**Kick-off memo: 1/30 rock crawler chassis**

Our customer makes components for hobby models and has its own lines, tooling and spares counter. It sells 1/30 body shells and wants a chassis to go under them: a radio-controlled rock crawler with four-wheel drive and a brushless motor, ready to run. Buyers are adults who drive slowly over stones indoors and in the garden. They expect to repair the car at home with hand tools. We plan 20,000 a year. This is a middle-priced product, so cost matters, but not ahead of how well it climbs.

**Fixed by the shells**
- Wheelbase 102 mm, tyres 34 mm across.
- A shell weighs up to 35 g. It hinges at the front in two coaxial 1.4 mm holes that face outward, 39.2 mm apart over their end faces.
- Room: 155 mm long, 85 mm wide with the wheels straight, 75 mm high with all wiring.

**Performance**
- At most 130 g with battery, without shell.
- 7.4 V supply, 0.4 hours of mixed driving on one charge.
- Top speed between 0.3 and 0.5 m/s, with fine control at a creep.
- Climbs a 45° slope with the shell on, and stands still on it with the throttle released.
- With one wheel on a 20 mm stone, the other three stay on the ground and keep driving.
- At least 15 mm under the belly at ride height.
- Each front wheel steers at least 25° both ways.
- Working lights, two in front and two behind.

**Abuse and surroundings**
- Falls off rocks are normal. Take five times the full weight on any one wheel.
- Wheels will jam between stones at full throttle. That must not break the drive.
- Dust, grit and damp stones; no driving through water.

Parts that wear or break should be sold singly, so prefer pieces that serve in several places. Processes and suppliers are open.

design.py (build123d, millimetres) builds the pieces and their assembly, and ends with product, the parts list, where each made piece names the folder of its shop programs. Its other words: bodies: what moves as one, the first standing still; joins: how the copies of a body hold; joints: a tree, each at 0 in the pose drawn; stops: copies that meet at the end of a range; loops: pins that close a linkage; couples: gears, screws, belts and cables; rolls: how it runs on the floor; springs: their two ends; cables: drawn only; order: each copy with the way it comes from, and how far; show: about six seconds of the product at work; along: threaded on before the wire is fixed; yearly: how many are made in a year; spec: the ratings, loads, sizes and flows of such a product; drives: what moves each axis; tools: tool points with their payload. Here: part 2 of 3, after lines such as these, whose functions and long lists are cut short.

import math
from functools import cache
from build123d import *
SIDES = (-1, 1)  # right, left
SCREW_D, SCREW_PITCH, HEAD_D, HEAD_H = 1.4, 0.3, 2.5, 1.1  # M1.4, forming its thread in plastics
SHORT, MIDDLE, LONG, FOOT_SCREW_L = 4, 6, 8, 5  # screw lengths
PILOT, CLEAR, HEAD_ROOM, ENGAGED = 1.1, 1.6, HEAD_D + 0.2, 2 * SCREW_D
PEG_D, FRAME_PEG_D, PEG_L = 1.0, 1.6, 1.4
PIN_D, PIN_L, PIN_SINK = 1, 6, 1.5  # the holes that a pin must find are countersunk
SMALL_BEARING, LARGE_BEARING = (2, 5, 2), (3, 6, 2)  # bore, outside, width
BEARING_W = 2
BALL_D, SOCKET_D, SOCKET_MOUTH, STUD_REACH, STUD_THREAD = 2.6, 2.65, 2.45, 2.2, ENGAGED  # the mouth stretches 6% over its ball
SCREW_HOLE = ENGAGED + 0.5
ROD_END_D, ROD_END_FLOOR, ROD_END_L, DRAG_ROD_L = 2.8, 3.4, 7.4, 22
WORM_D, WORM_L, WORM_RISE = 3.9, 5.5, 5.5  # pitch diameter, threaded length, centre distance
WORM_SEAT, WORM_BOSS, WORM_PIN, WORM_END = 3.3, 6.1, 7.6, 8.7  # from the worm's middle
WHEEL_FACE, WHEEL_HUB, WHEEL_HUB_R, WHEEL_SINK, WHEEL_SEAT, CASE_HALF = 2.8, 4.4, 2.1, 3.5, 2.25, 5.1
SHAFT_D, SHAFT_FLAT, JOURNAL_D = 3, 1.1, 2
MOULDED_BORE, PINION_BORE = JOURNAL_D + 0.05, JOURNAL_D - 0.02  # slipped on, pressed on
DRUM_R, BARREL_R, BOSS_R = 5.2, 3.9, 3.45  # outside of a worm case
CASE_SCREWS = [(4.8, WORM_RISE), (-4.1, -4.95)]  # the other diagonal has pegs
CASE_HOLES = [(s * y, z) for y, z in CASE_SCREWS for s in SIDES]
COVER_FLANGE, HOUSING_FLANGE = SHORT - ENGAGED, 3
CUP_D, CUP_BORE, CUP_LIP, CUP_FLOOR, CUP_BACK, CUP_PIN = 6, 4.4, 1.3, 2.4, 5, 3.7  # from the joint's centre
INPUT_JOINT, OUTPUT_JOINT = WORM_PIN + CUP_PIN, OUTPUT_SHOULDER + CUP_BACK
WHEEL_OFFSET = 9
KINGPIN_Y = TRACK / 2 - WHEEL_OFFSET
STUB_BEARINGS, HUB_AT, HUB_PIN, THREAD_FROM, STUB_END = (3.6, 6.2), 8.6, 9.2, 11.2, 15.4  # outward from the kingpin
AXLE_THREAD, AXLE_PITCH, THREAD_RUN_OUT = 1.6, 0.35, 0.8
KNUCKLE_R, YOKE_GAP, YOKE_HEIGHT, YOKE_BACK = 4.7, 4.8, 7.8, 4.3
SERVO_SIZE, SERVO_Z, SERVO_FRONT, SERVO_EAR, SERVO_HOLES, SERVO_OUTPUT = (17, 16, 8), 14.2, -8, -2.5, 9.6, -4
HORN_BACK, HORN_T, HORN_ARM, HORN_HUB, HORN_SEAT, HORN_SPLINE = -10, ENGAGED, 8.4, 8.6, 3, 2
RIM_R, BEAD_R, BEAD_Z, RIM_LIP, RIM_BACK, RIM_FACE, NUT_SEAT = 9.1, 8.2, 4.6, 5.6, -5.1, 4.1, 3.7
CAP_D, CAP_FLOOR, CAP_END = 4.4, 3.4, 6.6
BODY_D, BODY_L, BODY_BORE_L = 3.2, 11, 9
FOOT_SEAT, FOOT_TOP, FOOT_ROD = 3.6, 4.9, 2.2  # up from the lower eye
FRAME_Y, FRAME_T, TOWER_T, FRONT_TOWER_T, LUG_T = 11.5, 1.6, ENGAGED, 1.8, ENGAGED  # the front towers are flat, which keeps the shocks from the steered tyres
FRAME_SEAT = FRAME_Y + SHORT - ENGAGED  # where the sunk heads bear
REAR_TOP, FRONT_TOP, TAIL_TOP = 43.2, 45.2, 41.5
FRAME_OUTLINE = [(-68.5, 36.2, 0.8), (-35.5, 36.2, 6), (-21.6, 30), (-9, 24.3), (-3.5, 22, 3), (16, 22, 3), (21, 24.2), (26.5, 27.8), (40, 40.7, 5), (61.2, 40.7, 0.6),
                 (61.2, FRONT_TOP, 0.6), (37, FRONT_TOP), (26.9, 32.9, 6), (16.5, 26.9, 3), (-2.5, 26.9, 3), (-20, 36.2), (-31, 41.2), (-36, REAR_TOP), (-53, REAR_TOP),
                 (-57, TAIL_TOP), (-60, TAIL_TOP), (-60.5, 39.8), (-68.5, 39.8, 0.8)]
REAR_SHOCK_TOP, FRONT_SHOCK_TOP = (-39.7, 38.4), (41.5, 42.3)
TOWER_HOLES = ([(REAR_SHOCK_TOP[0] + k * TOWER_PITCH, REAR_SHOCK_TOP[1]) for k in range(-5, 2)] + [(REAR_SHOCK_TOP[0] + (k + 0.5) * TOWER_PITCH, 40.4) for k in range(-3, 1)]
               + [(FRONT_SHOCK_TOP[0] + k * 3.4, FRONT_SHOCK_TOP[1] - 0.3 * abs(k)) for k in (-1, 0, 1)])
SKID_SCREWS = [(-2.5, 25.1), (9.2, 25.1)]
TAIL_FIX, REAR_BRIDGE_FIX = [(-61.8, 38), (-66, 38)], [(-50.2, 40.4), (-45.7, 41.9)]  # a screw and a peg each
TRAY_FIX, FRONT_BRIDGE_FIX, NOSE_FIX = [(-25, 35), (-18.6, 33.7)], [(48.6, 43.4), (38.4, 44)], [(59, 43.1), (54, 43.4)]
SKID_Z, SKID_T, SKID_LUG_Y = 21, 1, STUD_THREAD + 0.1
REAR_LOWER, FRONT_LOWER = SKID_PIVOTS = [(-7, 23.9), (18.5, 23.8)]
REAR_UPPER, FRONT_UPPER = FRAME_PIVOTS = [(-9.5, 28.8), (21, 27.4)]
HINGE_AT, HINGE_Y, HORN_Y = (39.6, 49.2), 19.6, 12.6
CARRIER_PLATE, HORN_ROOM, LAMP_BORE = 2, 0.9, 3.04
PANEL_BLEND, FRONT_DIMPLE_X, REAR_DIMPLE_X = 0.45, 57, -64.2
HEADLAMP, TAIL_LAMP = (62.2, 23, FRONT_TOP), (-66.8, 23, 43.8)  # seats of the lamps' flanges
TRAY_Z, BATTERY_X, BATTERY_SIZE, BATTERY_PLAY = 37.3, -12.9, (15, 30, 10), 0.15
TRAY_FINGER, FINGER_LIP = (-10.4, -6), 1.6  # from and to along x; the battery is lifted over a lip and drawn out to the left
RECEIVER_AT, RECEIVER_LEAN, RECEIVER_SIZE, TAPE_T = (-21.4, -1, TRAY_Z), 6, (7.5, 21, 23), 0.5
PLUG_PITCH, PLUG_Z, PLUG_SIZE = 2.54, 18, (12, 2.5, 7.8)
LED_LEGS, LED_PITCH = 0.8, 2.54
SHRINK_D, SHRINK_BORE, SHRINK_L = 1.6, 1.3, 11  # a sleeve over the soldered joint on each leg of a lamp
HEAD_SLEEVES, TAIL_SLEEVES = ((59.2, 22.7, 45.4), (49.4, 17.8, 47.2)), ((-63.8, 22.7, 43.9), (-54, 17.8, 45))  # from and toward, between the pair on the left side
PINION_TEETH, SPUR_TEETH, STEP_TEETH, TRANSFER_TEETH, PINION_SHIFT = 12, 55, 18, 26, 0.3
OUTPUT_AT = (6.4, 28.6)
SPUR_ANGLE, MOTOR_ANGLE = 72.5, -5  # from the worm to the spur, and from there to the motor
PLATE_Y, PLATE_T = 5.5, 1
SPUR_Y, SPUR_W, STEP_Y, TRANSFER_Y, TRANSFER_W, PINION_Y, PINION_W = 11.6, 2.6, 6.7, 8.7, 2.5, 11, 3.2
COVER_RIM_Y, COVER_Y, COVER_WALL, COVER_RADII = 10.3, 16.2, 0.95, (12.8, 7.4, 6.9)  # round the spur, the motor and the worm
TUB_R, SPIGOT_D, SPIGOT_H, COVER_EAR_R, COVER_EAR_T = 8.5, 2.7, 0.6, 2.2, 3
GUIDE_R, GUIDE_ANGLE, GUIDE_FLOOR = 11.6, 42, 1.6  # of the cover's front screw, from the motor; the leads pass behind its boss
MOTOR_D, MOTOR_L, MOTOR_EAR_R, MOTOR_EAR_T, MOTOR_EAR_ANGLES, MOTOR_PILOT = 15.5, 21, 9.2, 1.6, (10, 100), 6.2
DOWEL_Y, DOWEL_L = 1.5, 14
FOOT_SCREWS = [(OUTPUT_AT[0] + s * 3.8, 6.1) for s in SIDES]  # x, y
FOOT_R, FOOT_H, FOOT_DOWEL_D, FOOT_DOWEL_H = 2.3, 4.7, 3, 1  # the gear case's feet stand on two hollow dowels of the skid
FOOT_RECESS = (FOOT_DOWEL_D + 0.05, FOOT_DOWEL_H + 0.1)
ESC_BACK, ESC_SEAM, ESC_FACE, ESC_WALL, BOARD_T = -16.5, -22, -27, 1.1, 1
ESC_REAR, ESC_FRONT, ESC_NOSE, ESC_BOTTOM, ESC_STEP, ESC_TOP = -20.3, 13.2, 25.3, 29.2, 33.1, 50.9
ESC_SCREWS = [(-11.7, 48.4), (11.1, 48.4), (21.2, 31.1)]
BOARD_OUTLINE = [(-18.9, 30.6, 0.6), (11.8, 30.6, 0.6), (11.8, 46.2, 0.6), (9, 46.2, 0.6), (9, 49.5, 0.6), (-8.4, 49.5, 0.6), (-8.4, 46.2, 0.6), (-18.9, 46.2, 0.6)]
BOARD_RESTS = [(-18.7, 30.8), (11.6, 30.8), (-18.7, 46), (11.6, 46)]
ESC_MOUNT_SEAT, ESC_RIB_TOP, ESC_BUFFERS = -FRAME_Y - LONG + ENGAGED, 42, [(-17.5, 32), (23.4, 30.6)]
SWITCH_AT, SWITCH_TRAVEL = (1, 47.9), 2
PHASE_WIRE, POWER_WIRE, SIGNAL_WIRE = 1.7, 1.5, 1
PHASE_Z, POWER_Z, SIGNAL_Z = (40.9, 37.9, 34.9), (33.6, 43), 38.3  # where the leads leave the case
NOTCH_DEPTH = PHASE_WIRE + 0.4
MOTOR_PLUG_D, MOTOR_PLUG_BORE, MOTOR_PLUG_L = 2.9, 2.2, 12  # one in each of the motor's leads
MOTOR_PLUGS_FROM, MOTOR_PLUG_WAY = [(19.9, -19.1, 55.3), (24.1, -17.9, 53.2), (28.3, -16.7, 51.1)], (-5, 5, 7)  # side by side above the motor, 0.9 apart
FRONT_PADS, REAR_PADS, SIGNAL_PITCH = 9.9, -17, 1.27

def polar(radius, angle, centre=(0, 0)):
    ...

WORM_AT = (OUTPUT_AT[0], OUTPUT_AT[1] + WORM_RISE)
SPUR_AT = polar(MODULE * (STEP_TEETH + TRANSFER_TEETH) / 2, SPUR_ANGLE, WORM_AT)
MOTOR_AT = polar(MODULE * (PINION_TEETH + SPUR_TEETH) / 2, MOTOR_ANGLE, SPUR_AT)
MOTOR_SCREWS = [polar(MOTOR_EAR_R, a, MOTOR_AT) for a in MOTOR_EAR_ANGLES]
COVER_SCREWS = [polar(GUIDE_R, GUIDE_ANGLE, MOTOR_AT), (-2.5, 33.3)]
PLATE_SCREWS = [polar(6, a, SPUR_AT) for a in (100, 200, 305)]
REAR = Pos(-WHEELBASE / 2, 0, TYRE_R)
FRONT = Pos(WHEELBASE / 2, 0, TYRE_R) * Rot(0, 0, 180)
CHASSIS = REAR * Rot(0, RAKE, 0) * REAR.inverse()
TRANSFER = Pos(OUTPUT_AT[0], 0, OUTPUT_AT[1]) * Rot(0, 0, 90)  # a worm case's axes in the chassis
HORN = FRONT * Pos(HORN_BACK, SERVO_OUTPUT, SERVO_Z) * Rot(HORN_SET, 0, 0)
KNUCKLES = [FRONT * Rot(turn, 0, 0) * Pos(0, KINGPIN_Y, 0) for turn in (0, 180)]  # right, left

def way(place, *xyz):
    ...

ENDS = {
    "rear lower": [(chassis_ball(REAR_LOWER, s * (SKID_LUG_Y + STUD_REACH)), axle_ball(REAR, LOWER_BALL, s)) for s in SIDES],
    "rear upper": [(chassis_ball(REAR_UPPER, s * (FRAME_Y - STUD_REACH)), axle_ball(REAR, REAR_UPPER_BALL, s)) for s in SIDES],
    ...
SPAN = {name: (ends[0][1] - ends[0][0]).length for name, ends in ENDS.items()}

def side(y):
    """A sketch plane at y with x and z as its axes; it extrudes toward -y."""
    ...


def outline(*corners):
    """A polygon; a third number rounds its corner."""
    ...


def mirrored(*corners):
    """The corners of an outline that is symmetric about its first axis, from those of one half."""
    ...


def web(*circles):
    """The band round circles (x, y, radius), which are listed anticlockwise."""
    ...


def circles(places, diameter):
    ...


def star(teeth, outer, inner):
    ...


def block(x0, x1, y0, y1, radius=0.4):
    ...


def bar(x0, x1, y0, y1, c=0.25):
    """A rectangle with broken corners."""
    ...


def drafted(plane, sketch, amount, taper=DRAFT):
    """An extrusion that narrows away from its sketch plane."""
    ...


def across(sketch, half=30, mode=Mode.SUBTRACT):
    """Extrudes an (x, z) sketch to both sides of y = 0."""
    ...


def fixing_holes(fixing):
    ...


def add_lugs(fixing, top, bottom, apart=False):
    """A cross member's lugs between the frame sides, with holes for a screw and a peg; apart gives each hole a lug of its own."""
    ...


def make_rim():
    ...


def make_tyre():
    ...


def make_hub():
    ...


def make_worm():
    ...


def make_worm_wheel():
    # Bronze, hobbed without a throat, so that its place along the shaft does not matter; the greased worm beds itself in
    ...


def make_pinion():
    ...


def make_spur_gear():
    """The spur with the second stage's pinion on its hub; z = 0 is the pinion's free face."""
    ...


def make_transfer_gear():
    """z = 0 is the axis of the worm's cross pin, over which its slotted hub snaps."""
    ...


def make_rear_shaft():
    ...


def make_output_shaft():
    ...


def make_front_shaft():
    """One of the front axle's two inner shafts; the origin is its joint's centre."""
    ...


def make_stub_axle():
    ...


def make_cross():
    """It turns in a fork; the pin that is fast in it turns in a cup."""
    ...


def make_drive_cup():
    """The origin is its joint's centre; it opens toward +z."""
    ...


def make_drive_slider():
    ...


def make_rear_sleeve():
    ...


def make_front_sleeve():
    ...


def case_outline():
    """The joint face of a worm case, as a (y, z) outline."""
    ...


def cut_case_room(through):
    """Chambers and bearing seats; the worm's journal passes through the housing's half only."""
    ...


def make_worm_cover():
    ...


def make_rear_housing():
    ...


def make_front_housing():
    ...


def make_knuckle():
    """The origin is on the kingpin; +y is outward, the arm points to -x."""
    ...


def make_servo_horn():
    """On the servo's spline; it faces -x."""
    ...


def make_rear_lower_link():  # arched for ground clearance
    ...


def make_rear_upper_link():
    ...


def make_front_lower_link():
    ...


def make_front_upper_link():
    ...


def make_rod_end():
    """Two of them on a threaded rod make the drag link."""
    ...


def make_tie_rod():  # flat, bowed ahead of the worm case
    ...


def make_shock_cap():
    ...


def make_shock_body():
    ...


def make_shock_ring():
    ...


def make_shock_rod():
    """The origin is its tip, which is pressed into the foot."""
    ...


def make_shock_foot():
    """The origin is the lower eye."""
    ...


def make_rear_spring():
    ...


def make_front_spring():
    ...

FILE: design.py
# ---------------------------------------------------------------- Gearbox, in the chassis' coordinates
@cache
def make_gear_case():
    x, z = OUTPUT_AT
    with BuildPart() as half:
        add(drafted(Plane.YZ.offset(PLATE_Y), case_outline(), -PLATE_Y, 0.6))
        extrude(Plane.YZ.offset(PLATE_Y) * circles([(0, WORM_RISE)], 2 * BOSS_R - 0.2), amount=WORM_BOSS - PLATE_Y)  # pilot for the motor plate
        cut_case_room(True)
        extrude(Plane.YZ * circles(CASE_HOLES, PILOT), amount=SCREW_HOLE, mode=Mode.SUBTRACT)
    with BuildPart() as case:
        add(TRANSFER * half.part)
        with BuildSketch(side(PLATE_Y)):  # arm for the spur's pin and the motor plate
            add(web(*[(*p, 1.5) for p in PLATE_SCREWS]))
            add(outline(PLATE_SCREWS[1], (x - 4, WORM_AT[1]), (x + 4, WORM_AT[1]), PLATE_SCREWS[2]))
            with Locations(WORM_AT):
                Circle(BOSS_R - 0.4, mode=Mode.SUBTRACT)
        extrude(amount=3)
        extrude(side(PLATE_Y - 3) * circles([SPUR_AT], 4.4), amount=PLATE_Y - 3 - DOWEL_Y + 0.8)
        extrude(side(PLATE_Y) * circles([SPUR_AT], MOULDED_BORE), amount=PLATE_Y - DOWEL_Y, mode=Mode.SUBTRACT)
        across(circles(PLATE_SCREWS, PILOT))
        floor = SKID_Z + SKID_T
        for fx, fy in FOOT_SCREWS:
            extrude(side(fy + FOOT_R) * block(fx - FOOT_R, fx + FOOT_R, floor, floor + FOOT_H), amount=2 * FOOT_R)
        extrude(Plane.XY.offset(floor) * circles(FOOT_SCREWS, FOOT_RECESS[0]), amount=FOOT_RECESS[1], mode=Mode.SUBTRACT)
        extrude(Plane.XY.offset(floor) * circles(FOOT_SCREWS, PILOT), amount=FOOT_H, mode=Mode.SUBTRACT)
    return case.part


def cover_outline(inset=0, spur=COVER_RADII[0]):
    with BuildSketch() as face:
        add(web((*SPUR_AT, spur - inset), (*MOTOR_AT, COVER_RADII[1] - inset)))
        add(circles([WORM_AT], 2 * (COVER_RADII[2] - inset)))
    return face.sketch


def cover_ears():
    """The outlines that tie the cover's two screws to its wall."""
    roots = polar(COVER_RADII[1] - 1, GUIDE_ANGLE, MOTOR_AT), polar(COVER_RADII[0] - 2, 220, SPUR_AT)
    return [web((*screw, COVER_EAR_R), (*root, COVER_EAR_R + 0.1)) for screw, root in zip(COVER_SCREWS, roots)]


def guide_outline():
    """From the tub's wall to the boss of the cover's front screw."""
    return web((*COVER_SCREWS[0], 1.5), (*polar(COVER_RADII[1] - 1, GUIDE_ANGLE, MOTOR_AT), 1.8))


@cache
def make_motor_plate():
    """The gearbox's inner half: a tub round the second stage, and a ribbed wall behind the spur on which the cover closes."""
    rim, floor, depth = side(COVER_RIM_Y), PLATE_Y + PLATE_T, COVER_RIM_Y - PLATE_Y
    with BuildPart() as plate:
        add(drafted(rim, cover_outline(0.1, TUB_R), depth))
        extrude(rim * (cover_outline() + cover_ears()[1]), amount=COVER_WALL)
        for angle in range(80, 201, 24):
            extrude(rim * web((*polar(TUB_R - 1, angle, SPUR_AT), 0.45), (*polar(COVER_RADII[0] - 0.9, angle, SPUR_AT), 0.4)), amount=COVER_WALL + 0.6)
        for angle, screw in zip(MOTOR_EAR_ANGLES, MOTOR_SCREWS):
            add(drafted(rim, web((*polar(MOTOR_EAR_R - 2, angle, MOTOR_AT), 1.4), (*screw, 1.7)), depth))
        extrude(side(PLATE_Y) * guide_outline(), amount=-GUIDE_FLOOR)  # floor of the leads' guide, which the cover's ear shuts
        for screw, length in zip(COVER_SCREWS, (depth, depth - 1)):
            add(drafted(rim, circles([screw], 3.5), length))
        extrude(rim * circles(COVER_SCREWS, SPIGOT_D), amount=-SPIGOT_H)
        add(drafted(rim, cover_outline(COVER_WALL, TUB_R), COVER_RIM_Y - floor), mode=Mode.SUBTRACT)
        across(circles([WORM_AT], 2 * BOSS_R - 0.1) + circles([SPUR_AT], JOURNAL_D + 0.2) + circles([MOTOR_AT], MOTOR_PILOT + 0.1) + circles(PLATE_SCREWS, CLEAR))
        across(circles(MOTOR_SCREWS + COVER_SCREWS, PILOT))
    return plate.part


@cache
def make_gear_cover():
    """Two screws from the free left side hold it; the motor stays on its plate."""
    rim = side(COVER_RIM_Y)
    with BuildPart() as cover:
        add(drafted(rim, cover_outline(), COVER_RIM_Y - COVER_Y))
        chamfer(cover.faces().sort_by(Axis.Y)[-1].edges(), 0.6)
        add([drafted(rim, ear, -COVER_EAR_T) for ear in cover_ears()])
        add(drafted(rim, cover_outline(COVER_WALL), COVER_RIM_Y - COVER_Y + 1.2), mode=Mode.SUBTRACT)
        across(circles(COVER_SCREWS, CLEAR))
        extrude(rim * circles(COVER_SCREWS, SPIGOT_D + 0.1), amount=-SPIGOT_H - 0.1, mode=Mode.SUBTRACT)
        extrude(side(COVER_Y + 0.4) * circles([SPUR_AT], 4.4), amount=COVER_Y + 0.2 - SPUR_Y - SPUR_W)  # seat of the spur's pin
        extrude(side(DOWEL_Y + DOWEL_L + 0.1) * circles([SPUR_AT], MOULDED_BORE), amount=3, mode=Mode.SUBTRACT)
    return cover.part


# ---------------------------------------------------------------- Frame, in the chassis' coordinates
FIXINGS = [TAIL_FIX, REAR_BRIDGE_FIX, TRAY_FIX, FRONT_BRIDGE_FIX, NOSE_FIX]
FRAME_HOLES = [screw for screw, peg in FIXINGS] + SKID_SCREWS


@cache
def make_right_frame_side():
    with BuildPart() as frame:
        extrude(side(-FRAME_Y) * outline(*FRAME_OUTLINE), amount=FRAME_T)
        with BuildSketch(side(-FRAME_Y)):
            add(outline((-56.8, 36.6, 1.5), (-35.8, 36.6, 2), (-33.8, 40.6, 1), (-37, 42.8), (-53, 42.8), (-58.6, 40.4, 1)))  # rear shock tower
            add(circles(FRAME_PIVOTS, 2.8))  # bosses for the upper links
            add(outline((27.3, 32.8), (37.3, 44.8), (38.3, 44.8), (28, 32.2)))  # lips along the rises
            add(outline((-20.2, 36.1), (-31.1, 41), (-35.5, 42.7), (-35.8, 41.9), (-31.4, 40.2), (-20.6, 35.3)))
        extrude(amount=TOWER_T)
        extrude(side(-FRAME_Y) * outline((36, 42.6, 1), (37.2, 40.4, 1.2), (45.8, 40.8, 1.2), (47, 44.8), (38.2, 44.8)), amount=FRONT_TOWER_T)  # front shock tower
        extrude(side(-FRAME_Y) * circles([FRONT_SHOCK_TOP], 2.8), amount=FRONT_TOWER_T - STUD_THREAD)  # its stud's boss stands inside
        for (x, z), length, radius in ((NOSE_FIX[1], 4.4, 1.3), (TAIL_FIX[1], 4.6, 1.5)):  # barrels behind the carriers' pegs
            with Locations((x, -FRAME_Y - FRAME_T + 0.05, z)):
                Cylinder(radius, length, rotation=(0, 90, 0))
        across(circles(TOWER_HOLES + FRAME_PIVOTS, PILOT))
        across(circles(FRAME_HOLES, CLEAR))
        extrude(side(-FRAME_SEAT) * circles(FRAME_HOLES, HEAD_ROOM), amount=TOWER_T, mode=Mode.SUBTRACT)
        extrude(side(-FRAME_Y) * circles([peg for screw, peg in FIXINGS], FRAME_PEG_D), amount=-PEG_L)
    return frame.part


@cache
def make_left_frame_side():
    with BuildPart() as frame:
        add(make_right_frame_side())
        mirror(about=Plane.XZ, mode=Mode.REPLACE)
    return frame.part


SKID_KEEL = [(-9, 22.6), (-4, 22.2), (-0.6, SKID_Z), (16.4, SKID_Z), (20.6, 22.5)]  # the underside, ramped at both ends


@cache
def make_skid_plate():
    base, (x0, z0), (x1, z1) = Plane.XY.offset(SKID_Z), SKID_KEEL[0], SKID_KEEL[-1]
    with BuildPart() as half:
        for rear, front in ((x0 + 0.4, -0.8), (13.8, x1 - 0.4)):  # lugs for the lower links, under the driveshafts
            add(drafted(base, bar(rear, front, -1, SKID_LUG_Y + 0.03), 4.2, 0.55))
        add(drafted(base, bar(-4, 11, FRAME_Y - 3, FRAME_Y + 1), 5.6))  # wall for the frame side
        for rear, front in ((-4, -0.8), (13.8, 15.8)):
            add(drafted(base, bar(rear, front, -1, FRAME_Y + 1), 3.5))
        extrude(base * outline((-2, -1), (15, -1), (15, FRAME_Y + 1), (-2, FRAME_Y + 1)), amount=SKID_T)
        across(outline(*SKID_KEEL, (x1, 24), (x1 - 1.4, 25.4), (12, 28), (-4, 28), (x0 + 1.4, 25.4), (x0, 24)), FRAME_Y, Mode.INTERSECT)
        split(bisect_by=Plane.XZ, keep=Keep.BOTTOM)
        across(circles(SKID_PIVOTS, PILOT))
        extrude(side(FRAME_Y) * circles(SKID_SCREWS, PILOT), amount=SCREW_HOLE, mode=Mode.SUBTRACT)
    with BuildPart() as skid:
        add([half.part, half.part.mirror(Plane.XZ)])
        extrude(base.offset(SKID_T) * circles(FOOT_SCREWS, FOOT_DOWEL_D), amount=FOOT_DOWEL_H)
        chamfer(skid.edges().filter_by(GeomType.CIRCLE).filter_by_position(Axis.Z, SKID_Z + SKID_T + FOOT_DOWEL_H - 0.01, SKID_Z + SKID_T + FOOT_DOWEL_H + 0.01), 0.2)
        with Locations(base):
            with Locations(*[Pos(x, y) * Rot(180, 0, 0) for x, y in FOOT_SCREWS]):
                CounterSinkHole(CLEAR / 2, HEAD_D / 2 + 0.05, depth=SKID_T + FOOT_DOWEL_H, counter_sink_angle=90)
    return skid.part


@cache
def make_rear_bridge():
    edge = FRAME_Y + TOWER_T + 0.4
    with BuildPart() as bridge:
        with BuildSketch(Plane.XY.offset(REAR_TOP)):
            add(outline(*mirrored((-50, 0), (-50, 10, 3), (-54, 11.8, 0.6), (-54, edge, 1), (-36.4, edge, 1), (-36.4, 11.8, 0.6), (-41.6, 9.6, 3), (-41.6, 0))))
        extrude(amount=3)
        across(outline((-55, REAR_TOP), (-55, REAR_TOP + 1), (-43.5, REAR_TOP + 2.3, 25), (-35.5, REAR_TOP + 0.6), (-35.5, REAR_TOP)), mode=Mode.INTERSECT)
        add_lugs(REAR_BRIDGE_FIX, REAR_TOP, 38.8)
    return bridge.part


@cache
def make_front_bridge():
    edge, (x, z) = FRAME_Y + TOWER_T + 0.4, HINGE_AT
    with BuildPart() as horns:  # they carry the pivots of the body shell
        across(outline((36.6, FRONT_TOP), (50, FRONT_TOP), (50, FRONT_TOP + 0.9), (x + 3.4, z - 0.4, 6), (x - 0.3, z + 3.4, 2), (36.7, z - 2)), edge, Mode.ADD)
        extrude(Plane.YZ * outline((-10, FRONT_TOP), (10, FRONT_TOP), (10.3, 47.6), (HORN_Y, z + 3), (-HORN_Y, z + 3), (-10.3, 47.6)), amount=60, mode=Mode.SUBTRACT)
    with BuildPart() as bridge:
        with BuildSketch(Plane.XY.offset(FRONT_TOP)):
            add(outline(*mirrored((38, 0), (38, 12), (50.4, 12), (50.4, 8.7), (45, 8.2, 2), (45, 0))))
        extrude(amount=3)
        across(outline((37, FRONT_TOP), (37, 47), (39, 48, 3), (43.5, 48, 3), (47, 46.3, 3), (51, 46), (51, FRONT_TOP)), mode=Mode.INTERSECT)
        add(horns.part)
        for s in SIDES:
            add(drafted(side(s * 13), circles([HINGE_AT], 3.5), -s * (HINGE_Y - 13)))
            extrude(side(s * HINGE_Y) * circles([HINGE_AT], 1.4), amount=s * 3, mode=Mode.SUBTRACT)
        add_lugs(FRONT_BRIDGE_FIX, FRONT_TOP, 42.1, apart=True)
    return bridge.part


HEADLAMP_BORE = [(0, 0), (0, LAMP_BORE / 2), (1.8, LAMP_BORE / 2), (4.2, 3.2), (6, 3.35), (6, 0)]  # (x, radius): the lamp's seat and its reflector


def finish_panel(carrier, dimple_x):
    """A carrier's raised panel has blended edges, and a small round dimple on the centre line."""
    top = carrier.faces().sort_by(Axis.Z)[-1]
    fillet(top.edges(), PANEL_BLEND)
    extrude(Plane.XY.offset(top.center().Z) * circles([(dimple_x, 0)], 1.3), amount=-0.2, mode=Mode.SUBTRACT)


@cache
def make_front_carrier():
    x, y, z = HEADLAMP
    with BuildPart() as carrier:
        with BuildSketch(Plane.XY.offset(FRONT_TOP)):
            add(outline(*mirrored((51, 0), (51, 9.6, 0.6), (53.2, 9.8), (53.2, FRAME_Y), (56.6, FRAME_Y + 0.3), (x + 0.6, y - 2), (x + 3.6, y - 2), (x + 0.4, 7, 8), (x + 0.4, 0))))
        extrude(amount=CARRIER_PLATE)
        with BuildSketch(Plane.XY.offset(FRONT_TOP + CARRIER_PLATE)):  # raised centre panel
            add(outline(*mirrored((48, 0), (48, 7.8, 0.6), (55.4, 8.2, 1), (x + 1.6, y - 2), (x + 3.6, y - 2), (x + 0.4, 7, 8), (x + 0.4, 0))))
        extrude(amount=1)
        finish_panel(carrier, FRONT_DIMPLE_X)
        extrude(Plane.XY.offset(FRONT_TOP) * outline(*mirrored((50, 0), (50, 7), (56, 7), (x - 1, 8, 0.6), (x - 1, 0))), amount=CARRIER_PLATE, mode=Mode.SUBTRACT)
        extrude(Plane.YZ.offset(x - 3) * block(-8.4, 8.4, FRONT_TOP - 1, FRONT_TOP + HORN_ROOM, 0.8), amount=6, mode=Mode.SUBTRACT)  # room for the servo horn at full bump
        for s in SIDES:
            axis = Axis((x, s * y, z), (1, 0, 0))
            revolve(Pos(axis.position) * outline((0, 0), (0, 2.5, 0.4), (2.4, 3.7, 3), (5.2, 4.15), (5.2, 0)), axis)
            revolve(Pos(axis.position) * outline(*HEADLAMP_BORE), axis, mode=Mode.SUBTRACT)
        add_lugs(NOSE_FIX, FRONT_TOP, 41.7)
    return carrier.part


@cache
def make_rear_carrier():
    x, y, z = TAIL_LAMP
    with BuildPart() as carrier:
        with BuildSketch(Plane.XY.offset(TAIL_TOP)):
            add(outline(*mirrored((-53, 0), (-53, 5.6, 0.8), (-56.6, 7.4), (-60, 8), (-60, FRAME_Y + 0.2), (x - 0.2, y - 2), (x - 3, y - 2), (-67.2, FRAME_Y + 0.2), (-67.2, 8), (-65.6, 5, 3), (-65.6, 0))))
        extrude(amount=1.8)
        with BuildSketch(Plane.XY.offset(TAIL_TOP + 1.8)):  # raised centre panel
            add(outline(*mirrored((-53, 0), (-53, 5.6, 0.8), (-56.6, 7.4), (-59.6, 7, 1), (x - 1.2, y - 2), (x - 3, y - 2), (-65.6, 5, 6), (-65.6, 0))))
        extrude(amount=1.1)
        finish_panel(carrier, REAR_DIMPLE_X)
        extrude(Plane.XY.offset(TAIL_TOP) * outline(*mirrored((-54.2, 0), (-54.2, 4.8, 0.5), (-57, 6), (-63.4, 6, 0.6), (-64.2, 0))), amount=1.8, mode=Mode.SUBTRACT)
        for s in SIDES:
            add(drafted(Plane.XY.offset(TAIL_TOP), block(x - 3.8, x + 0.04, s * y - 2.5, s * y + 2.5, 0.7), 4.9))
            fillet(carrier.edges().group_by(Axis.Z)[-1].filter_by(lambda e: e.center().Y * s > 0), 0.55)
            extrude(Plane.YZ.offset(x + 1) * circles([(s * y, z)], LAMP_BORE), amount=-6, mode=Mode.SUBTRACT)
        add_lugs(TAIL_FIX, TAIL_TOP, 36.4)
    return carrier.part


@cache
def make_battery_tray():
    back, front = [BATTERY_X + s * (BATTERY_SIZE[0] / 2 + BATTERY_PLAY) for s in SIDES]
    (sx, sz), (px, pz) = TRAY_FIX
    lean = math.tan(math.radians(RECEIVER_LEAN))
    section = outline((sx - 1.7, sz - 1.6, 1.2), (px + 1.7, pz - 1.6, 1.2), (px + 1.7, TRAY_Z - 1.1, 0.4), (front + 1.1, TRAY_Z - 1.1, 0.6), (front + 1.1, TRAY_Z + 5, 0.3), (front, TRAY_Z + 5, 0.3), (front, TRAY_Z),
                      (back, TRAY_Z), (back, TRAY_Z + 9.5, 0.3), (RECEIVER_AT[0] - 0.1 - 9.5 * lean, TRAY_Z + 9.5, 0.3), (RECEIVER_AT[0] - 0.1, TRAY_Z - 0.3), (sx - 1.7, TRAY_Z - 0.7, 0.5))
    with BuildPart() as tray:
        add([drafted(side(0), section, s * FRAME_Y, 0.55) for s in SIDES])
        for s in SIDES:
            extrude(side(s * FRAME_Y) * fixing_holes(TRAY_FIX), amount=s * SCREW_HOLE, mode=Mode.SUBTRACT)
            add(drafted(side(s * FRAME_Y), bar(sx + 1.4, px - 1.7, pz + 0.3, sz + 1, 0.4), s * (FRAME_Y - 0.5), 0.6), mode=Mode.SUBTRACT)  # cored between them
            end = BATTERY_SIZE[1] / 2 + BATTERY_PLAY
            finger = (FRAME_Y - 1, TRAY_Z - 0.95), (end + 0.9, TRAY_Z - 0.85), (end + 0.9, TRAY_Z + FINGER_LIP), (end, TRAY_Z + FINGER_LIP), (end, TRAY_Z - 0.1), (FRAME_Y - 1, TRAY_Z - 0.1)
            extrude(Plane.YZ.offset(TRAY_FINGER[0]) * outline(*[(s * y, z) for y, z in finger][::s]), amount=TRAY_FINGER[1] - TRAY_FINGER[0])
    return tray.part


# ---------------------------------------------------------------- Speed controller, in the chassis' coordinates
def esc_outline(inset=0, foot=True):
    rear, front, bottom, top = ESC_REAR + inset, ESC_FRONT - inset, ESC_BOTTOM + inset, ESC_TOP - inset
    nose = [(ESC_NOSE, bottom, 0.3), (ESC_NOSE, ESC_STEP, 1.8), (front, ESC_STEP, 2.4)] if foot else [(front, bottom, 0.3)]
    return outline((rear, bottom, 0.3), *nose, (front, top, 1.8 - inset), (-9.6, top, 8 - inset), (rear, top - 2.6 + inset * 0.2, 1.8 - inset))


def add_esc_shell(depth):
    """Half of the case, from the seam; a positive depth goes outward."""
    s, seam = math.copysign(1, depth), side(ESC_SEAM)
    add(drafted(seam, esc_outline(), depth) if depth > 0 else drafted(side(ESC_BACK), esc_outline(-0.1), -depth))
    add(drafted(seam, esc_outline(ESC_WALL, False), depth - s * ESC_WALL), mode=Mode.SUBTRACT)
    add(drafted(seam, block(ESC_FRONT + 0.5, ESC_SCREWS[2][0] - 1.8, ESC_BOTTOM + ESC_WALL, ESC_STEP - ESC_WALL), depth - s * ESC_WALL), mode=Mode.SUBTRACT)
    floor = side(ESC_SEAM - depth + s * ESC_WALL)
    for place in ESC_SCREWS[:2]:
        add(drafted(floor, circles([place], 3.7), s * ESC_WALL - depth))
    for place in BOARD_RESTS:  # the board is clamped between these
        add(drafted(floor, circles([place], 2.4), s * ESC_WALL - depth - (BOARD_T if s < 0 else 0)))


@cache
def make_esc_base():
    plate, stand_off = side(ESC_BACK), ESC_BACK + FRAME_Y + FRAME_T
    with BuildPart() as base:
        add_esc_shell(ESC_SEAM - ESC_BACK)
        with BuildSketch(plate):
            add(outline((10, ESC_BOTTOM + 1), (ESC_NOSE + 0.3, ESC_BOTTOM + 1), (ESC_NOSE + 0.3, ESC_TOP - 0.3, 10), (10, ESC_TOP - 0.3)))  # keeps the leads off the motor's bell
            add(outline((-7, ESC_BOTTOM + 1), (-4, 23, 1.5), (11, 23, 1.5), (14, ESC_BOTTOM + 1)))  # hanger, on the skid's screws
        extrude(amount=ESC_WALL)
        for x, z in SKID_SCREWS:  # bosses, each with a rib up the back
            add(drafted(plate, circles([(x, z)], 4.4), stand_off))
            with BuildPart():
                add(drafted(plate, block(x - ESC_WALL / 2, x + ESC_WALL / 2, z, ESC_RIB_TOP, 0.3), stand_off + 0.2, 0.55))
                extrude(Plane.YZ * outline((ESC_BACK + 0.5, ESC_RIB_TOP), (ESC_BACK - stand_off, ESC_BOTTOM + 2), (0, ESC_RIB_TOP)), amount=30, both=True, mode=Mode.SUBTRACT)
        for place in ESC_BUFFERS:  # they meet the frame side under a knock
            add(drafted(plate, circles([place], 2.2), stand_off + 0.2))
        across(circles(SKID_SCREWS, CLEAR))
        extrude(side(ESC_MOUNT_SEAT) * circles(SKID_SCREWS, HEAD_ROOM), amount=2, mode=Mode.SUBTRACT)
        extrude(side(ESC_SEAM) * circles(ESC_SCREWS, PILOT), amount=-3.6, mode=Mode.SUBTRACT)
    return base.part


def lead_notches():
    with BuildSketch() as notches:
        for x, heights, d in ((ESC_FRONT, PHASE_Z, PHASE_WIRE), (ESC_REAR, POWER_Z, POWER_WIRE), (ESC_REAR, [SIGNAL_Z], 2 * SIGNAL_PITCH + SIGNAL_WIRE)):
            with Locations(*[(x, z) for z in heights]):
                Rectangle(2 * ESC_WALL + 0.6, d + 0.1)
    return notches.sketch


@cache
def make_esc_lid():
    with BuildPart() as lid:
        add_esc_shell(ESC_SEAM - ESC_FACE)
        across(circles(ESC_SCREWS, CLEAR))
        extrude(side(ESC_SEAM) * lead_notches(), amount=NOTCH_DEPTH, mode=Mode.SUBTRACT)
        with BuildSketch(side(ESC_FACE)):
            with Locations(SWITCH_AT):
                Rectangle(SWITCH_TRAVEL + 2.2, 1.7)
        extrude(amount=-ESC_WALL, mode=Mode.SUBTRACT)
    return lid.part


@cache
def make_esc_board():
    """Flat, with the chassis' x and z as its x and y; its top faces the lid."""
    with BuildPart() as board:
        extrude(outline(*BOARD_OUTLINE), amount=BOARD_T)
    return board.part


# ---------------------------------------------------------------- Bought units and standard parts
@cache
def make_screw(length, countersunk=False):
    head = [(SCREW_D / 2, -0.55), (HEAD_D / 2, 0), (0, 0)] if countersunk else [(SCREW_D / 2, 0), (HEAD_D / 2, 0), (HEAD_D / 2, HEAD_H - 0.45), (HEAD_D / 2 - 0.35, HEAD_H), (0, HEAD_H)]
    with BuildPart() as screw:
        revolve(Plane.XZ * outline((0, -length), (0.45, -length), (SCREW_D / 2, 0.3 - length), *head), Axis.Z)
        with BuildSketch(Plane.XY.offset(0 if countersunk else HEAD_H)):
            RegularPolygon(0.45 if countersunk else 0.65, 6, major_radius=False)
        extrude(amount=-0.7, mode=Mode.SUBTRACT)
    return screw.part


KINGPIN_THREAD, KINGPIN_L = YOKE_HEIGHT - YOKE_GAP, 4.4


@cache
def make_kingpin():
    with BuildPart() as screw:
        add(make_screw(KINGPIN_THREAD))
        revolve(Plane.XZ * outline((0, -KINGPIN_L), (0.4, -KINGPIN_L), (0.53, 0.2 - KINGPIN_L), (0.53, -1), (0, -1)), Axis.Z)
    return screw.part


@cache
def make_ball_stud():
    with BuildPart() as stud:
        with Locations((0, 0, STUD_REACH)):
            Sphere(BALL_D / 2)
        revolve(Plane.XZ * outline((0, -STUD_THREAD), (0.45, -STUD_THREAD), (SCREW_D / 2, 0.3 - STUD_THREAD), (SCREW_D / 2, 0), (1.2, 0), (1.2, 0.3), (0.62, 0.6), (0.62, STUD_REACH), (0, STUD_REACH)), Axis.Z)
        split(bisect_by=Plane.XY.offset(STUD_REACH + 0.95), keep=Keep.BOTTOM)
        with BuildSketch(Plane.XY.offset(STUD_REACH + 0.95)):
            RegularPolygon(0.55, 6, major_radius=False)
        extrude(amount=-1, mode=Mode.SUBTRACT)
    return stud.part


@cache
def make_pin(diameter, length):
    with BuildPart() as pin:
        Cylinder(diameter / 2, length, align=(Align.CENTER, Align.CENTER, Align.MIN))
        chamfer(pin.edges().filter_by(GeomType.CIRCLE), diameter / 10)
    return pin.part


@cache
def make_wheel_nut():
    with BuildPart() as nut:
        with BuildSketch():
            RegularPolygon(1.6, 6, major_radius=False)
        extrude(amount=1.8)
        revolve(Plane.XZ * outline((AXLE_THREAD / 2, 0), (1.6, 0), (1.9, 0.2), (1.9, 1.1), (1.5, 1.3), (1.3, 1.78), (AXLE_THREAD / 2, 1.78)), Axis.Z, mode=Mode.INTERSECT)
    return nut.part


@cache
def make_inner_ring(size):
    bore, outside, width = size
    with BuildPart() as ring:
        extrude(circles([(0, 0)], bore + 0.9) - circles([(0, 0)], bore), amount=width)
    return ring.part


@cache
def make_outer_ring(size):
    bore, outside, width = size
    shield, race = bore / 2 + 0.48, outside / 2 - 0.45
    with BuildPart() as ring:
        revolve(Plane.XZ * outline((shield, 0.2), (race, 0.2), (race, 0), (outside / 2, 0), (outside / 2, width), (race, width), (race, width - 0.2), (shield, width - 0.2)), Axis.Z)
    return ring.part


@cache
def make_led():
    with BuildPart() as led:
        revolve(Plane.XZ * outline((0, 0), (1.9, 0), (1.9, 1), (1.5, 1), (1.5, 5.16, 1.45), (0, 5.16)), Axis.Z)
        with Locations(*[(s * LED_PITCH / 2, 0, -LED_LEGS / 2) for s in SIDES]):
            Box(0.5, 0.5, LED_LEGS)
    return led.part


@cache
def make_shrink_sleeve():
    with BuildPart() as sleeve:
        with BuildSketch():
            Circle(SHRINK_D / 2)
            Circle(SHRINK_BORE / 2, mode=Mode.SUBTRACT)
        extrude(amount=SHRINK_L)
    return sleeve.part


@cache
def make_motor_plug():
    """The sleeve round a bullet plug and its socket; the lead is drawn straight through."""
    with BuildPart() as plug:
        with BuildSketch():
            Circle(MOTOR_PLUG_D / 2)
            Circle(MOTOR_PLUG_BORE / 2, mode=Mode.SUBTRACT)
        extrude(amount=MOTOR_PLUG_L)
    return plug.part


# The motor: z = 0 is its mounting face, the bell lies toward -z
@cache
def make_motor_base():
    with BuildPart() as base:
        with BuildSketch():
            Circle(MOTOR_D / 2 - 0.4)
            for angle in MOTOR_EAR_ANGLES:
                add(web((*polar(MOTOR_EAR_R - 4, -angle), 3), (*polar(MOTOR_EAR_R, -angle), 1.7)))
            add(circles([polar(MOTOR_EAR_R, -a) for a in MOTOR_EAR_ANGLES], CLEAR), mode=Mode.SUBTRACT)
        extrude(amount=-MOTOR_EAR_T)
        revolve(Plane.XZ * outline((0, PLATE_T), (MOTOR_PILOT / 2, PLATE_T), (MOTOR_PILOT / 2, -0.5), (2.4, -0.5), (2.4, 3 - MOTOR_L), (0, 3 - MOTOR_L)), Axis.Z)  # pilot and bearing tube
        Hole(JOURNAL_D / 2 + 0.03)
    return base.part


@cache
def make_motor_stator():
    with BuildPart() as stator:
        with BuildSketch(Plane.XY.offset(-4.5)):
            Circle(6)
            Circle(2.4, mode=Mode.SUBTRACT)
            with PolarLocations(5.2, 9):
                Rectangle(3.6, 0.7, mode=Mode.SUBTRACT)
        extrude(amount=-12)
    return stator.part


@cache
def make_motor_can():
    with BuildPart() as can:
        extrude(Plane.XY.offset(-3) * (circles([(0, 0)], MOTOR_D) - circles([(0, 0)], 12.4)), amount=5.4 - MOTOR_L)
    return can.part


@cache
def make_motor_bell():
    shaft = JOURNAL_D / 2
    with BuildPart() as bell:
        revolve(Plane.XZ * outline((0, -MOTOR_L), (MOTOR_D / 2 - 1.3, -MOTOR_L), (MOTOR_D / 2, 1.2 - MOTOR_L), (MOTOR_D / 2, 2.4 - MOTOR_L), (6.2, 2.4 - MOTOR_L), (6, 1.4 - MOTOR_L), (2.2, 1.4 - MOTOR_L), (2.2, 2.9 - MOTOR_L),
                                   (shaft, 2.9 - MOTOR_L), (shaft, PINION_Y + PINION_W - PLATE_Y), (0, PINION_Y + PINION_W - PLATE_Y)), Axis.Z)
        with BuildSketch(Plane.XY.offset(-MOTOR_L)):  # air windows between five spokes
            with PolarLocations(0, 5, 20):
                add(outline(*mirrored((2.7, 0.9, 0.4), (5, 2.7, 0.5), (5.9, 0, 4))))
        extrude(amount=2, mode=Mode.SUBTRACT)
    return bell.part


@cache
def make_motor_sleeve():
    """Shrink sleeve over the three leads, where they leave the base; in the chassis' coordinates."""
    with BuildPart() as sleeve:
        extrude(side(PLATE_Y - MOTOR_EAR_T) * outline(polar(MOTOR_D / 2 + 0.4, 118, MOTOR_AT), (14.6, 57.2, 0.6), (10, 53.8, 0.6), polar(MOTOR_D / 2 + 0.7, 146, MOTOR_AT), polar(MOTOR_D / 2 + 0.6, 132, MOTOR_AT)), amount=2.6)
        extrude(side(PLATE_Y - MOTOR_EAR_T) * outline(polar(6, 124, MOTOR_AT), polar(9.5, 124, MOTOR_AT), polar(9.5, 140, MOTOR_AT), polar(6, 140, MOTOR_AT)), amount=1)
    return sleeve.part

# The servo, in the front axle's coordinates
@cache
def make_servo_case():
    length, width, height = SERVO_SIZE
    with BuildPart() as case:
        extrude(Plane.YZ.offset(SERVO_FRONT) * block(-width / 2, width / 2, SERVO_Z - height / 2, SERVO_Z + height / 2, 0.6), amount=length)
        with BuildSketch(Plane.YZ.offset(SERVO_EAR)):
            add(block(-SERVO_HOLES - 1.5, SERVO_HOLES + 1.5, SERVO_Z - 1.6, SERVO_Z + 1.6, 1))
            add(circles([(s * SERVO_HOLES, SERVO_Z) for s in SIDES], CLEAR), mode=Mode.SUBTRACT)
        extrude(amount=-1)
        extrude(Plane.YZ.offset(SERVO_FRONT) * web((SERVO_OUTPUT, SERVO_Z, 3.7), (SERVO_OUTPUT + 5, SERVO_Z, 2)), amount=HORN_BACK + 0.3 - SERVO_FRONT)
        extrude(Plane.YZ.offset(HORN_BACK) * circles([(SERVO_OUTPUT, SERVO_Z)], 3.36), amount=6, mode=Mode.SUBTRACT)
    return case.part


@cache
def make_servo_output():
    with BuildPart() as output:
        extrude(Plane.YZ * star(12, 1.6, 1.35), amount=-HORN_SPLINE)
        extrude(Plane.YZ * circles([(0, 0)], 3.3), amount=5.95)
        extrude(Plane.YZ.offset(-HORN_SPLINE) * circles([(0, 0)], SCREW_D), amount=4, mode=Mode.SUBTRACT)
    return output.part


# The receiver: the origin is the middle of its lower front edge
PLUG_PLACES = [(k - 1.5) * PLUG_PITCH for k in range(4)]


@cache
def make_receiver():
    thick, width, height = RECEIVER_SIZE
    with BuildPart() as receiver:
        Box(thick, width, height, align=(Align.MAX, Align.CENTER, Align.MIN))
        fillet(receiver.edges(), 0.9)
        extrude(Plane.YZ.offset(-1) * block(-8.5, 8.5, PLUG_Z - 6, height - 0.8, 0.8), amount=2.4)  # shoulder
        extrude(Plane.YZ.offset(-1) * block(-6.2, 6.2, PLUG_Z - 5.1, height - 0.1, 0.6), amount=6.8)  # shroud of the pins
        with Locations((0.5, 0, PLUG_Z)):
            Box(6, 4 * PLUG_PITCH + 0.3, PLUG_SIZE[2] + 0.3, align=(Align.MIN, Align.CENTER, Align.CENTER), mode=Mode.SUBTRACT)
        with BuildSketch(Plane.YZ.offset(0.5)):
            with Locations(*[(y, PLUG_Z + k * PLUG_PITCH) for y in PLUG_PLACES for k in (-1, 0, 1)]):
                Rectangle(0.64, 0.64)
        extrude(amount=5)
        with Locations(*[(-thick / 2, s * 7.4, height) for s in SIDES]):  # catches of its two shells
            Box(1, 3, 0.6, mode=Mode.SUBTRACT)
    return receiver.part


@cache
def make_servo_plug():
    with BuildPart() as plug:
        Box(*PLUG_SIZE, align=(Align.MIN, Align.CENTER, Align.CENTER))
        with Locations(*[(0, 0, k * PLUG_PITCH) for k in (-1, 0, 1)]):
            Box(10.6, 0.6, 0.6, mode=Mode.SUBTRACT)  # contacts, which grip the pins
            with Locations((7, -PLUG_SIZE[1] / 2, 0)):  # windows of the contacts' barbs
                Box(3, 0.6, 1.5, mode=Mode.SUBTRACT)
    return plug.part


@cache
def make_tape(width, height):
    with BuildPart() as tape:
        Box(TAPE_T, width, height, align=(Align.MAX, Align.CENTER, Align.MIN))
    return tape.part


@cache
def make_battery():
    with BuildPart() as battery:
        Box(*BATTERY_SIZE, align=(Align.CENTER, Align.CENTER, Align.MIN))
        fillet(battery.edges(), 1)
    return battery.part


@cache
def make_battery_strap():
    half, top = BATTERY_SIZE[1] / 2, BATTERY_SIZE[2]
    loop = lambda t: outline((-FRAME_Y, -1.05 - t), (FRAME_Y, -1.05 - t), (half + t, -0.3 - t, 0.8 + t), (half + t, top + t, 1 + t), (-half - t, top + t, 1 + t), (-half - t, -0.3 - t, 0.8 + t))
    with BuildPart() as strap:
        extrude(Plane.YZ * (loop(0.6) - loop(0)), amount=2, both=True)
    return strap.part


@cache
def make_battery_plug():
    """A mated pair of 2 mm pitch plugs; x = 0 is its taped face, and the leads run along z."""
    with BuildPart() as plug:
        Box(4.6, 8, 7, align=(Align.MAX, Align.CENTER, Align.MIN))
        with Locations((-0.4, 0, -3)):
            Box(3.8, 7, 3, align=(Align.MAX, Align.CENTER, Align.MIN))
        with Locations((-4.6, 0, 7)):  # keyway
            Box(1.2, 1.6, 8, mode=Mode.SUBTRACT)
    return plug.part


@cache
def make_switch_body():
    with BuildPart() as body:
        Box(6.7, 2.7, 2.2, align=(Align.CENTER, Align.CENTER, Align.MIN))
        with Locations((0, 0, 2.2)):
            Box(1.3 + SWITCH_TRAVEL, 1.2, 2.4, mode=Mode.SUBTRACT)
    return body.part


@cache
def make_switch_lever():
    with BuildPart() as lever:
        with Locations((-SWITCH_TRAVEL / 2, 0, 1.03)):
            Box(1.3, 1.1, 4.9, align=(Align.CENTER, Align.CENTER, Align.MIN))
    return lever.part


# ---------------------------------------------------------------- Places
TO_X, TO_Y = Location(Plane.YZ), Location(Plane.ZX)  # turn a piece's z into +x, or into +y with its x upward
PIN_X, PIN_Y = Rot(0, 90, 0) * Pos(0, 0, -PIN_L / 2), Rot(90, 0, 0) * Pos(0, 0, -PIN_L / 2)
UP, LEFT, AHEAD = Vector(0, 0, 1), Vector(0, 1, 0), Vector(1, 0, 0)


def facing(at, y, s):
    """In the chassis at (x, z) and y, with z pointing to the side s."""
    return CHASSIS * Pos(at[0], y, at[1]) * Rot(-90 * s, 0, 0)


def gear_place(at, y, angle):
    return CHASSIS * Location(Plane((at[0], y, at[1]), (polar(1, angle)[0], 0, polar(1, angle)[1]), LEFT))


def mesh_angle(angle, teeth, toward, other_teeth):
    """Where the first tooth of the gear that lies toward that direction must point."""
    return toward + 180 + (180 - (angle - toward) * teeth) / other_teeth


def pointing(start, end):
    """At start, with z toward end and y across the vehicle."""
    return Location(Plane(start, LEFT.cross(end - start), end - start))


def spanning(start, end, top=UP):
    """At start, with x toward end and z as near to top as it can be."""
    along = (end - start).normalized()
    return Location(Plane(start, along, top - along * top.dot(along)))


def stud_place(ball, direction):
    return Location(Plane(ball - direction * STUD_REACH, z_dir=direction))


AXLES = {"rear": REAR, "front": FRONT}
CASES = [CHASSIS * TRANSFER, REAR, FRONT]
COVERS = [case * Rot(0, 0, 180) for case in CASES]
WORMS = [case * Pos(0, 0, WORM_RISE) * TO_X for case in CASES]
WORM_WHEELS = [CASES[0] * TO_Y * Rot(0, 0, 90), REAR * TO_Y, FRONT * TO_Y]
WHEEL_ENDS = [axle * Rot(0, 0, turn) * Pos(0, KINGPIN_Y, 0) * TO_Y for axle, turn in ((REAR, 180), (REAR, 0), (FRONT, 0), (FRONT, 180))]
HUBS = [end * Rot(0, 0, turn) for end, turn in zip(WHEEL_ENDS, (0, 0, 90, 90))]
STEER_JOINTS = [end * Rot(180, 0, 0) for end in WHEEL_ENDS[2:]]
CUPS = [CHASSIS * Pos(OUTPUT_AT[0] + s * OUTPUT_JOINT, 0, OUTPUT_AT[1]) * Rot(0, s * 90, 0) for s in SIDES] + [axle * Pos(INPUT_JOINT, 0, WORM_RISE) * Rot(0, 90, 0) for axle in (REAR, FRONT)]
SLEEVES = [pointing(*ENDS[f"{end} drive"][0]) for end in AXLES]
SLIDERS = [pointing(*reversed(ENDS[f"{end} drive"][0])) for end in AXLES]
SMALL_BEARINGS = ([worm * Pos(0, 0, z) for worm in WORMS for z in (WORM_SEAT, -WORM_SEAT - BEARING_W)] + [end * Pos(0, 0, STUB_BEARINGS[1]) for end in WHEEL_ENDS]
                  + [end * Pos(0, 0, STUB_BEARINGS[0]) for end in WHEEL_ENDS[2:]])
LARGE_BEARINGS = [wheel * Pos(0, 0, z) for wheel in WORM_WHEELS for z in (WHEEL_SEAT, -WHEEL_SEAT - BEARING_W)]
SPUR_TURN = mesh_angle(180, TRANSFER_TEETH, SPUR_ANGLE, STEP_TEETH)
PINION_TURN = mesh_angle(SPUR_TURN, SPUR_TEETH, MOTOR_ANGLE, PINION_TEETH)
MOTOR = gear_place(MOTOR_AT, PLATE_Y, 0)
DRAG_LINK = spanning(*ENDS["drag"][0])
ROD_ENDS = [DRAG_LINK, DRAG_LINK * Pos(SPAN["drag"], 0, 0) * Rot(90, 0, 0) * Rot(0, 0, 180)]
LINKS = ("rear lower", "rear upper", "front lower", "front upper")
SHOCK_ENDS = ENDS["rear shock"] + ENDS["front shock"]
CAPS = [pointing(top, 2 * top - foot) for top, foot in SHOCK_ENDS]
FEET = [pointing(foot, top) for top, foot in SHOCK_ENDS]
RECEIVER = CHASSIS * Pos(RECEIVER_AT) * Rot(0, -RECEIVER_LEAN, 0) * Pos(-TAPE_T, 0, 0)
BATTERY = CHASSIS * Pos(BATTERY_X, 0, TRAY_Z)
BATTERY_PLUG = RECEIVER * Pos(-RECEIVER_SIZE[0] - TAPE_T, 0, 9.5) * Rot(90, 0, 0)
BOARD = CHASSIS * Location(side(ESC_SEAM + BOARD_T))
SWITCH = BOARD * Pos(*SWITCH_AT, BOARD_T)
LAMPS = [CHASSIS * Pos(x, s * y, z) * Rot(0, ahead * 90, 0) * Pos(0, 0, -1) for (x, y, z), ahead in ((HEADLAMP, 1), (TAIL_LAMP, -1)) for s in SIDES]
SHRINK_SLEEVES = [CHASSIS * spanning(*[Vector(x, s * y, z - k * LED_PITCH / 2) for x, y, z in ends]) for ends in (HEAD_SLEEVES, TAIL_SLEEVES) for s in SIDES for k in SIDES]
MOTOR_PLUGS = [CHASSIS * spanning(Vector(*start), Vector(*start) + Vector(*MOTOR_PLUG_WAY)) for start in MOTOR_PLUGS_FROM]
FRAME_SCREWS = [facing(screw, -FRAME_SEAT, -1) for screw, peg in FIXINGS] + [facing(hole, FRAME_SEAT, 1) for hole in FRAME_HOLES]
KINGPINS = [knuckle * Rot(turn, 0, 0) * Pos(0, 0, YOKE_HEIGHT) for knuckle in KNUCKLES for turn in (0, 180)]

# Ball studs: (the body that carries it, its ball's centre, the way that it points)
STUDS = ([("frame", ENDS[name][k][0], LEFT * (-s if "upper" in name else s)) for name in (*LINKS, "rear shock", "front shock") for k, s in enumerate(SIDES)]
         + [(f"{end} axle", ENDS[f"{end} {name}"][k][1], LEFT * s) for end in AXLES for name in ("lower", "upper", "shock") for k, s in enumerate(SIDES)]
         + [("right knuckle", ENDS["tie"][0][0], -UP), ("left knuckle", ENDS["tie"][0][1], -UP), ("right knuckle", ENDS["drag"][0][1], UP), ("servo horn", ENDS["drag"][0][0], AHEAD)])

if __name__ == "__main__":
    short, middle, long, pin = make_screw(SHORT), make_screw(MIDDLE), make_screw(LONG), make_pin(PIN_D, PIN_L)
    assembly = Compound(children=[
        CHASSIS * make_skid_plate(),  # Skid plate-1
        CHASSIS * make_right_frame_side(),  # Right frame side-1
        CHASSIS * make_left_frame_side(),  # Left frame side-1
        CHASSIS * make_rear_bridge(),  # Rear bridge-1
        CHASSIS * make_front_bridge(),  # Front bridge-1
        CHASSIS * make_rear_carrier(),  # Rear carrier-1
        CHASSIS * make_front_carrier(),  # Front carrier-1
        CHASSIS * make_battery_tray(),  # Battery tray-1
        *[place * short for place in FRAME_SCREWS],  # Frame screw
        *[place * make_led() for place in LAMPS[:2]],  # Headlamp
        *[place * make_led() for place in LAMPS[2:]],  # Tail lamp
        *[place * TO_X * make_shrink_sleeve() for place in SHRINK_SLEEVES],  # Shrink sleeve
        CHASSIS * make_gear_case(),  # Gear case-1
        *[CHASSIS * Pos(x, y, SKID_Z) * Rot(180, 0, 0) * make_screw(FOOT_SCREW_L, True) for x, y in FOOT_SCREWS],  # Skid screw
        CHASSIS * make_motor_plate(),  # Motor plate-1
        *[facing(p, PLATE_Y + PLATE_T, 1) * short for p in PLATE_SCREWS],  # Plate screw
        CHASSIS * make_gear_cover(),  # Gear cover-1
        *[facing(p, COVER_RIM_Y + COVER_EAR_T, 1) * middle for p in COVER_SCREWS],  # Cover screw
        facing(SPUR_AT, DOWEL_Y, 1) * make_pin(JOURNAL_D, DOWEL_L),  # Spur pin-1
        gear_place(SPUR_AT, STEP_Y, SPUR_TURN) * make_spur_gear(),  # Spur gear-1
        gear_place(MOTOR_AT, PINION_Y, PINION_TURN) * make_pinion(),  # Pinion-1
        WORMS[0] * Pos(0, 0, WORM_PIN) * make_transfer_gear(),  # Transfer gear-1
        MOTOR * make_motor_base(),  # Motor base-1
        MOTOR * make_motor_stator(),  # Motor stator-1
        MOTOR * make_motor_can(),  # Motor can-1
        MOTOR * make_motor_bell(),  # Motor bell-1
        CHASSIS * make_motor_sleeve(),  # Motor lead sleeve-1
        *[place * TO_X * make_motor_plug() for place in MOTOR_PLUGS],  # Motor plug
        *[facing(p, PLATE_Y - MOTOR_EAR_T, -1) * middle for p in MOTOR_SCREWS],  # Motor screw
        *[place * make_worm() for place in WORMS],  # Worm
        *[place * make_worm_wheel() for place in WORM_WHEELS],  # Worm wheel
        *[place * make_worm_cover() for place in COVERS],  # Worm cover
        *[place * Pos(COVER_FLANGE, y, z) * TO_X * short for place in COVERS for y, z in CASE_SCREWS],  # Case screw
        *[place * make_inner_ring(SMALL_BEARING) for place in SMALL_BEARINGS],  # Small bearing inner ring
        *[place * make_outer_ring(SMALL_BEARING) for place in SMALL_BEARINGS],  # Small bearing outer ring
        *[place * make_inner_ring(LARGE_BEARING) for place in LARGE_BEARINGS],  # Large bearing inner ring
        *[place * make_outer_ring(LARGE_BEARING) for place in LARGE_BEARINGS],  # Large bearing outer ring
        WORM_WHEELS[0] * make_output_shaft(),  # Output shaft-1
        *[place * make_drive_cup() for place in CUPS],  # Drive cup
        *[place * Pos(0, 0, -CUP_PIN) * PIN_Y * pin for place in CUPS],  # Shaft pin
        WORMS[0] * Pos(0, 0, WORM_PIN) * PIN_X * pin,  # Shaft pin
        *[place * PIN_Y * pin for place in CUPS + STEER_JOINTS],  # Joint pin
        *[place * make_cross() for place in SLEEVES + SLIDERS + STEER_JOINTS],  # Joint cross
        SLEEVES[0] * make_rear_sleeve(),  # Rear drive sleeve-1
        SLEEVES[1] * make_front_sleeve(),  # Front drive sleeve-1
        *[place * make_drive_slider() for place in SLIDERS],  # Drive slider
        REAR * make_rear_housing(),  # Rear axle housing-1
        WORM_WHEELS[1] * make_rear_shaft(),  # Rear axle shaft-1
        FRONT * make_front_housing(),  # Front axle housing-1
        *[place * make_front_shaft() for place in STEER_JOINTS],  # Front axle shaft
        *[place * make_stub_axle() for place in WHEEL_ENDS[2:]],  # Stub axle
        *[place * make_knuckle() for place in KNUCKLES],  # Knuckle
        *[place * make_kingpin() for place in KINGPINS],  # Kingpin screw
        FRONT * make_servo_case(),  # Servo case-1
        HORN * make_servo_output(),  # Servo output-1
        *[FRONT * Pos(SERVO_EAR - 1, s * SERVO_HOLES, SERVO_Z) * Rot(0, -90, 0) * short for s in SIDES],  # Servo screw
        HORN * make_servo_horn(),  # Servo horn-1
        HORN * Pos(-HORN_SEAT, 0, 0) * Rot(0, -90, 0) * short,  # Horn screw-1
        spanning(*ENDS["tie"][0], AHEAD) * make_tie_rod(),  # Tie rod-1
        DRAG_LINK * Pos((SPAN["drag"] - DRAG_ROD_L) / 2, 0, 0) * TO_X * make_pin(SCREW_D, DRAG_ROD_L),  # Drag link rod-1
        *[place * make_rod_end() for place in ROD_ENDS],  # Rod end
        *[stud_place(ball, direction) * make_ball_stud() for body, ball, direction in STUDS],  # Ball stud
        *[spanning(*ends) * make_rear_lower_link() for ends in ENDS["rear lower"]],  # Rear lower link
        *[spanning(*ends) * make_rear_upper_link() for ends in ENDS["rear upper"]],  # Rear upper link
        *[spanning(*ends) * make_front_lower_link() for ends in ENDS["front lower"]],  # Front lower link
        *[spanning(*ends) * make_front_upper_link() for ends in ENDS["front upper"]],  # Front upper link
        *[place * make_shock_cap() for place in CAPS],  # Shock cap
        *[place * Pos(0, 0, -CAP_FLOOR) * make_shock_body() for place in CAPS],  # Shock body
        *[place * Pos(0, 0, -CAP_FLOOR - BODY_BORE_L) * make_shock_ring() for place in CAPS],  # Shock O-ring
        *[place * Pos(0, 0, FOOT_ROD) * make_shock_rod() for place in FEET],  # Shock rod
        *[place * make_shock_foot() for place in FEET],  # Shock foot
        *[place * Pos(0, 0, FOOT_SEAT) * make_rear_spring() for place in FEET[:2]],  # Rear spring
        *[place * Pos(0, 0, FOOT_SEAT) * make_front_spring() for place in FEET[2:]],  # Front spring
        *[place * Pos(0, 0, HUB_PIN) * PIN_X * pin for place in HUBS],  # Wheel pin
        *[place * Pos(0, 0, HUB_AT) * make_hub() for place in HUBS],  # Hub
        *[place * Pos(0, 0, WHEEL_OFFSET) * Rot(0, 0, turn) * make_rim() for place, turn in zip(HUBS, (0, 0, 60, 60))],  # Rim
        *[place * Pos(0, 0, WHEEL_OFFSET) * make_tyre() for place in HUBS],  # Tyre
        *[place * Pos(0, 0, WHEEL_OFFSET + NUT_SEAT) * make_wheel_nut() for place in HUBS],  # Wheel nut
        CHASSIS * make_esc_base(),  # Controller case-1
        CHASSIS * make_esc_lid(),  # Controller lid-1
        BOARD * make_esc_board(),  # Controller board-1
        SWITCH * make_switch_body(),  # Power switch body-1
        SWITCH * make_switch_lever(),  # Power switch lever-1
        *[facing(p, ESC_MOUNT_SEAT, -1) * long for p in SKID_SCREWS],  # Controller screw
        *[facing(p, ESC_FACE, -1) * long for p in ESC_SCREWS],  # Lid screw
        RECEIVER * make_receiver(),  # Receiver-1
        RECEIVER * Pos(TAPE_T, 0, 1) * make_tape(18, 8),  # Receiver tape-1
        *[RECEIVER * Pos(0.5, y, PLUG_Z) * make_servo_plug() for y in PLUG_PLACES[1:]],  # Receiver plug
        BATTERY * make_battery(),  # Battery-1
        BATTERY * make_battery_strap(),  # Battery strap-1
        BATTERY_PLUG * make_battery_plug(),  # Battery plug-1
        BATTERY_PLUG * Pos(TAPE_T, 0, 0) * make_tape(8, 7),  # Plug tape-1
    ])


# ---------------------------------------------------------------- The product
def of(name, *numbers):
    return [f"{name}-{n}" for n in numbers]


def xyz(vector):
    return [round(v, 5) for v in vector]


def z_of(place):
    return way(place, 0, 0, 1)


def made(folder, material, finish="black plastic", **more):
    return {"folder": folder, "material": material, "finish": finish, **more}


def unit(name, material, finish, grams, **more):
    return {"bought": name, "material": material, "finish": finish, "grams": grams, **more}


def thread(male, d, pitch, start, end):
    return {"male": male, "d": d, "pitch": pitch, "from": list(start), "to": list(end)}
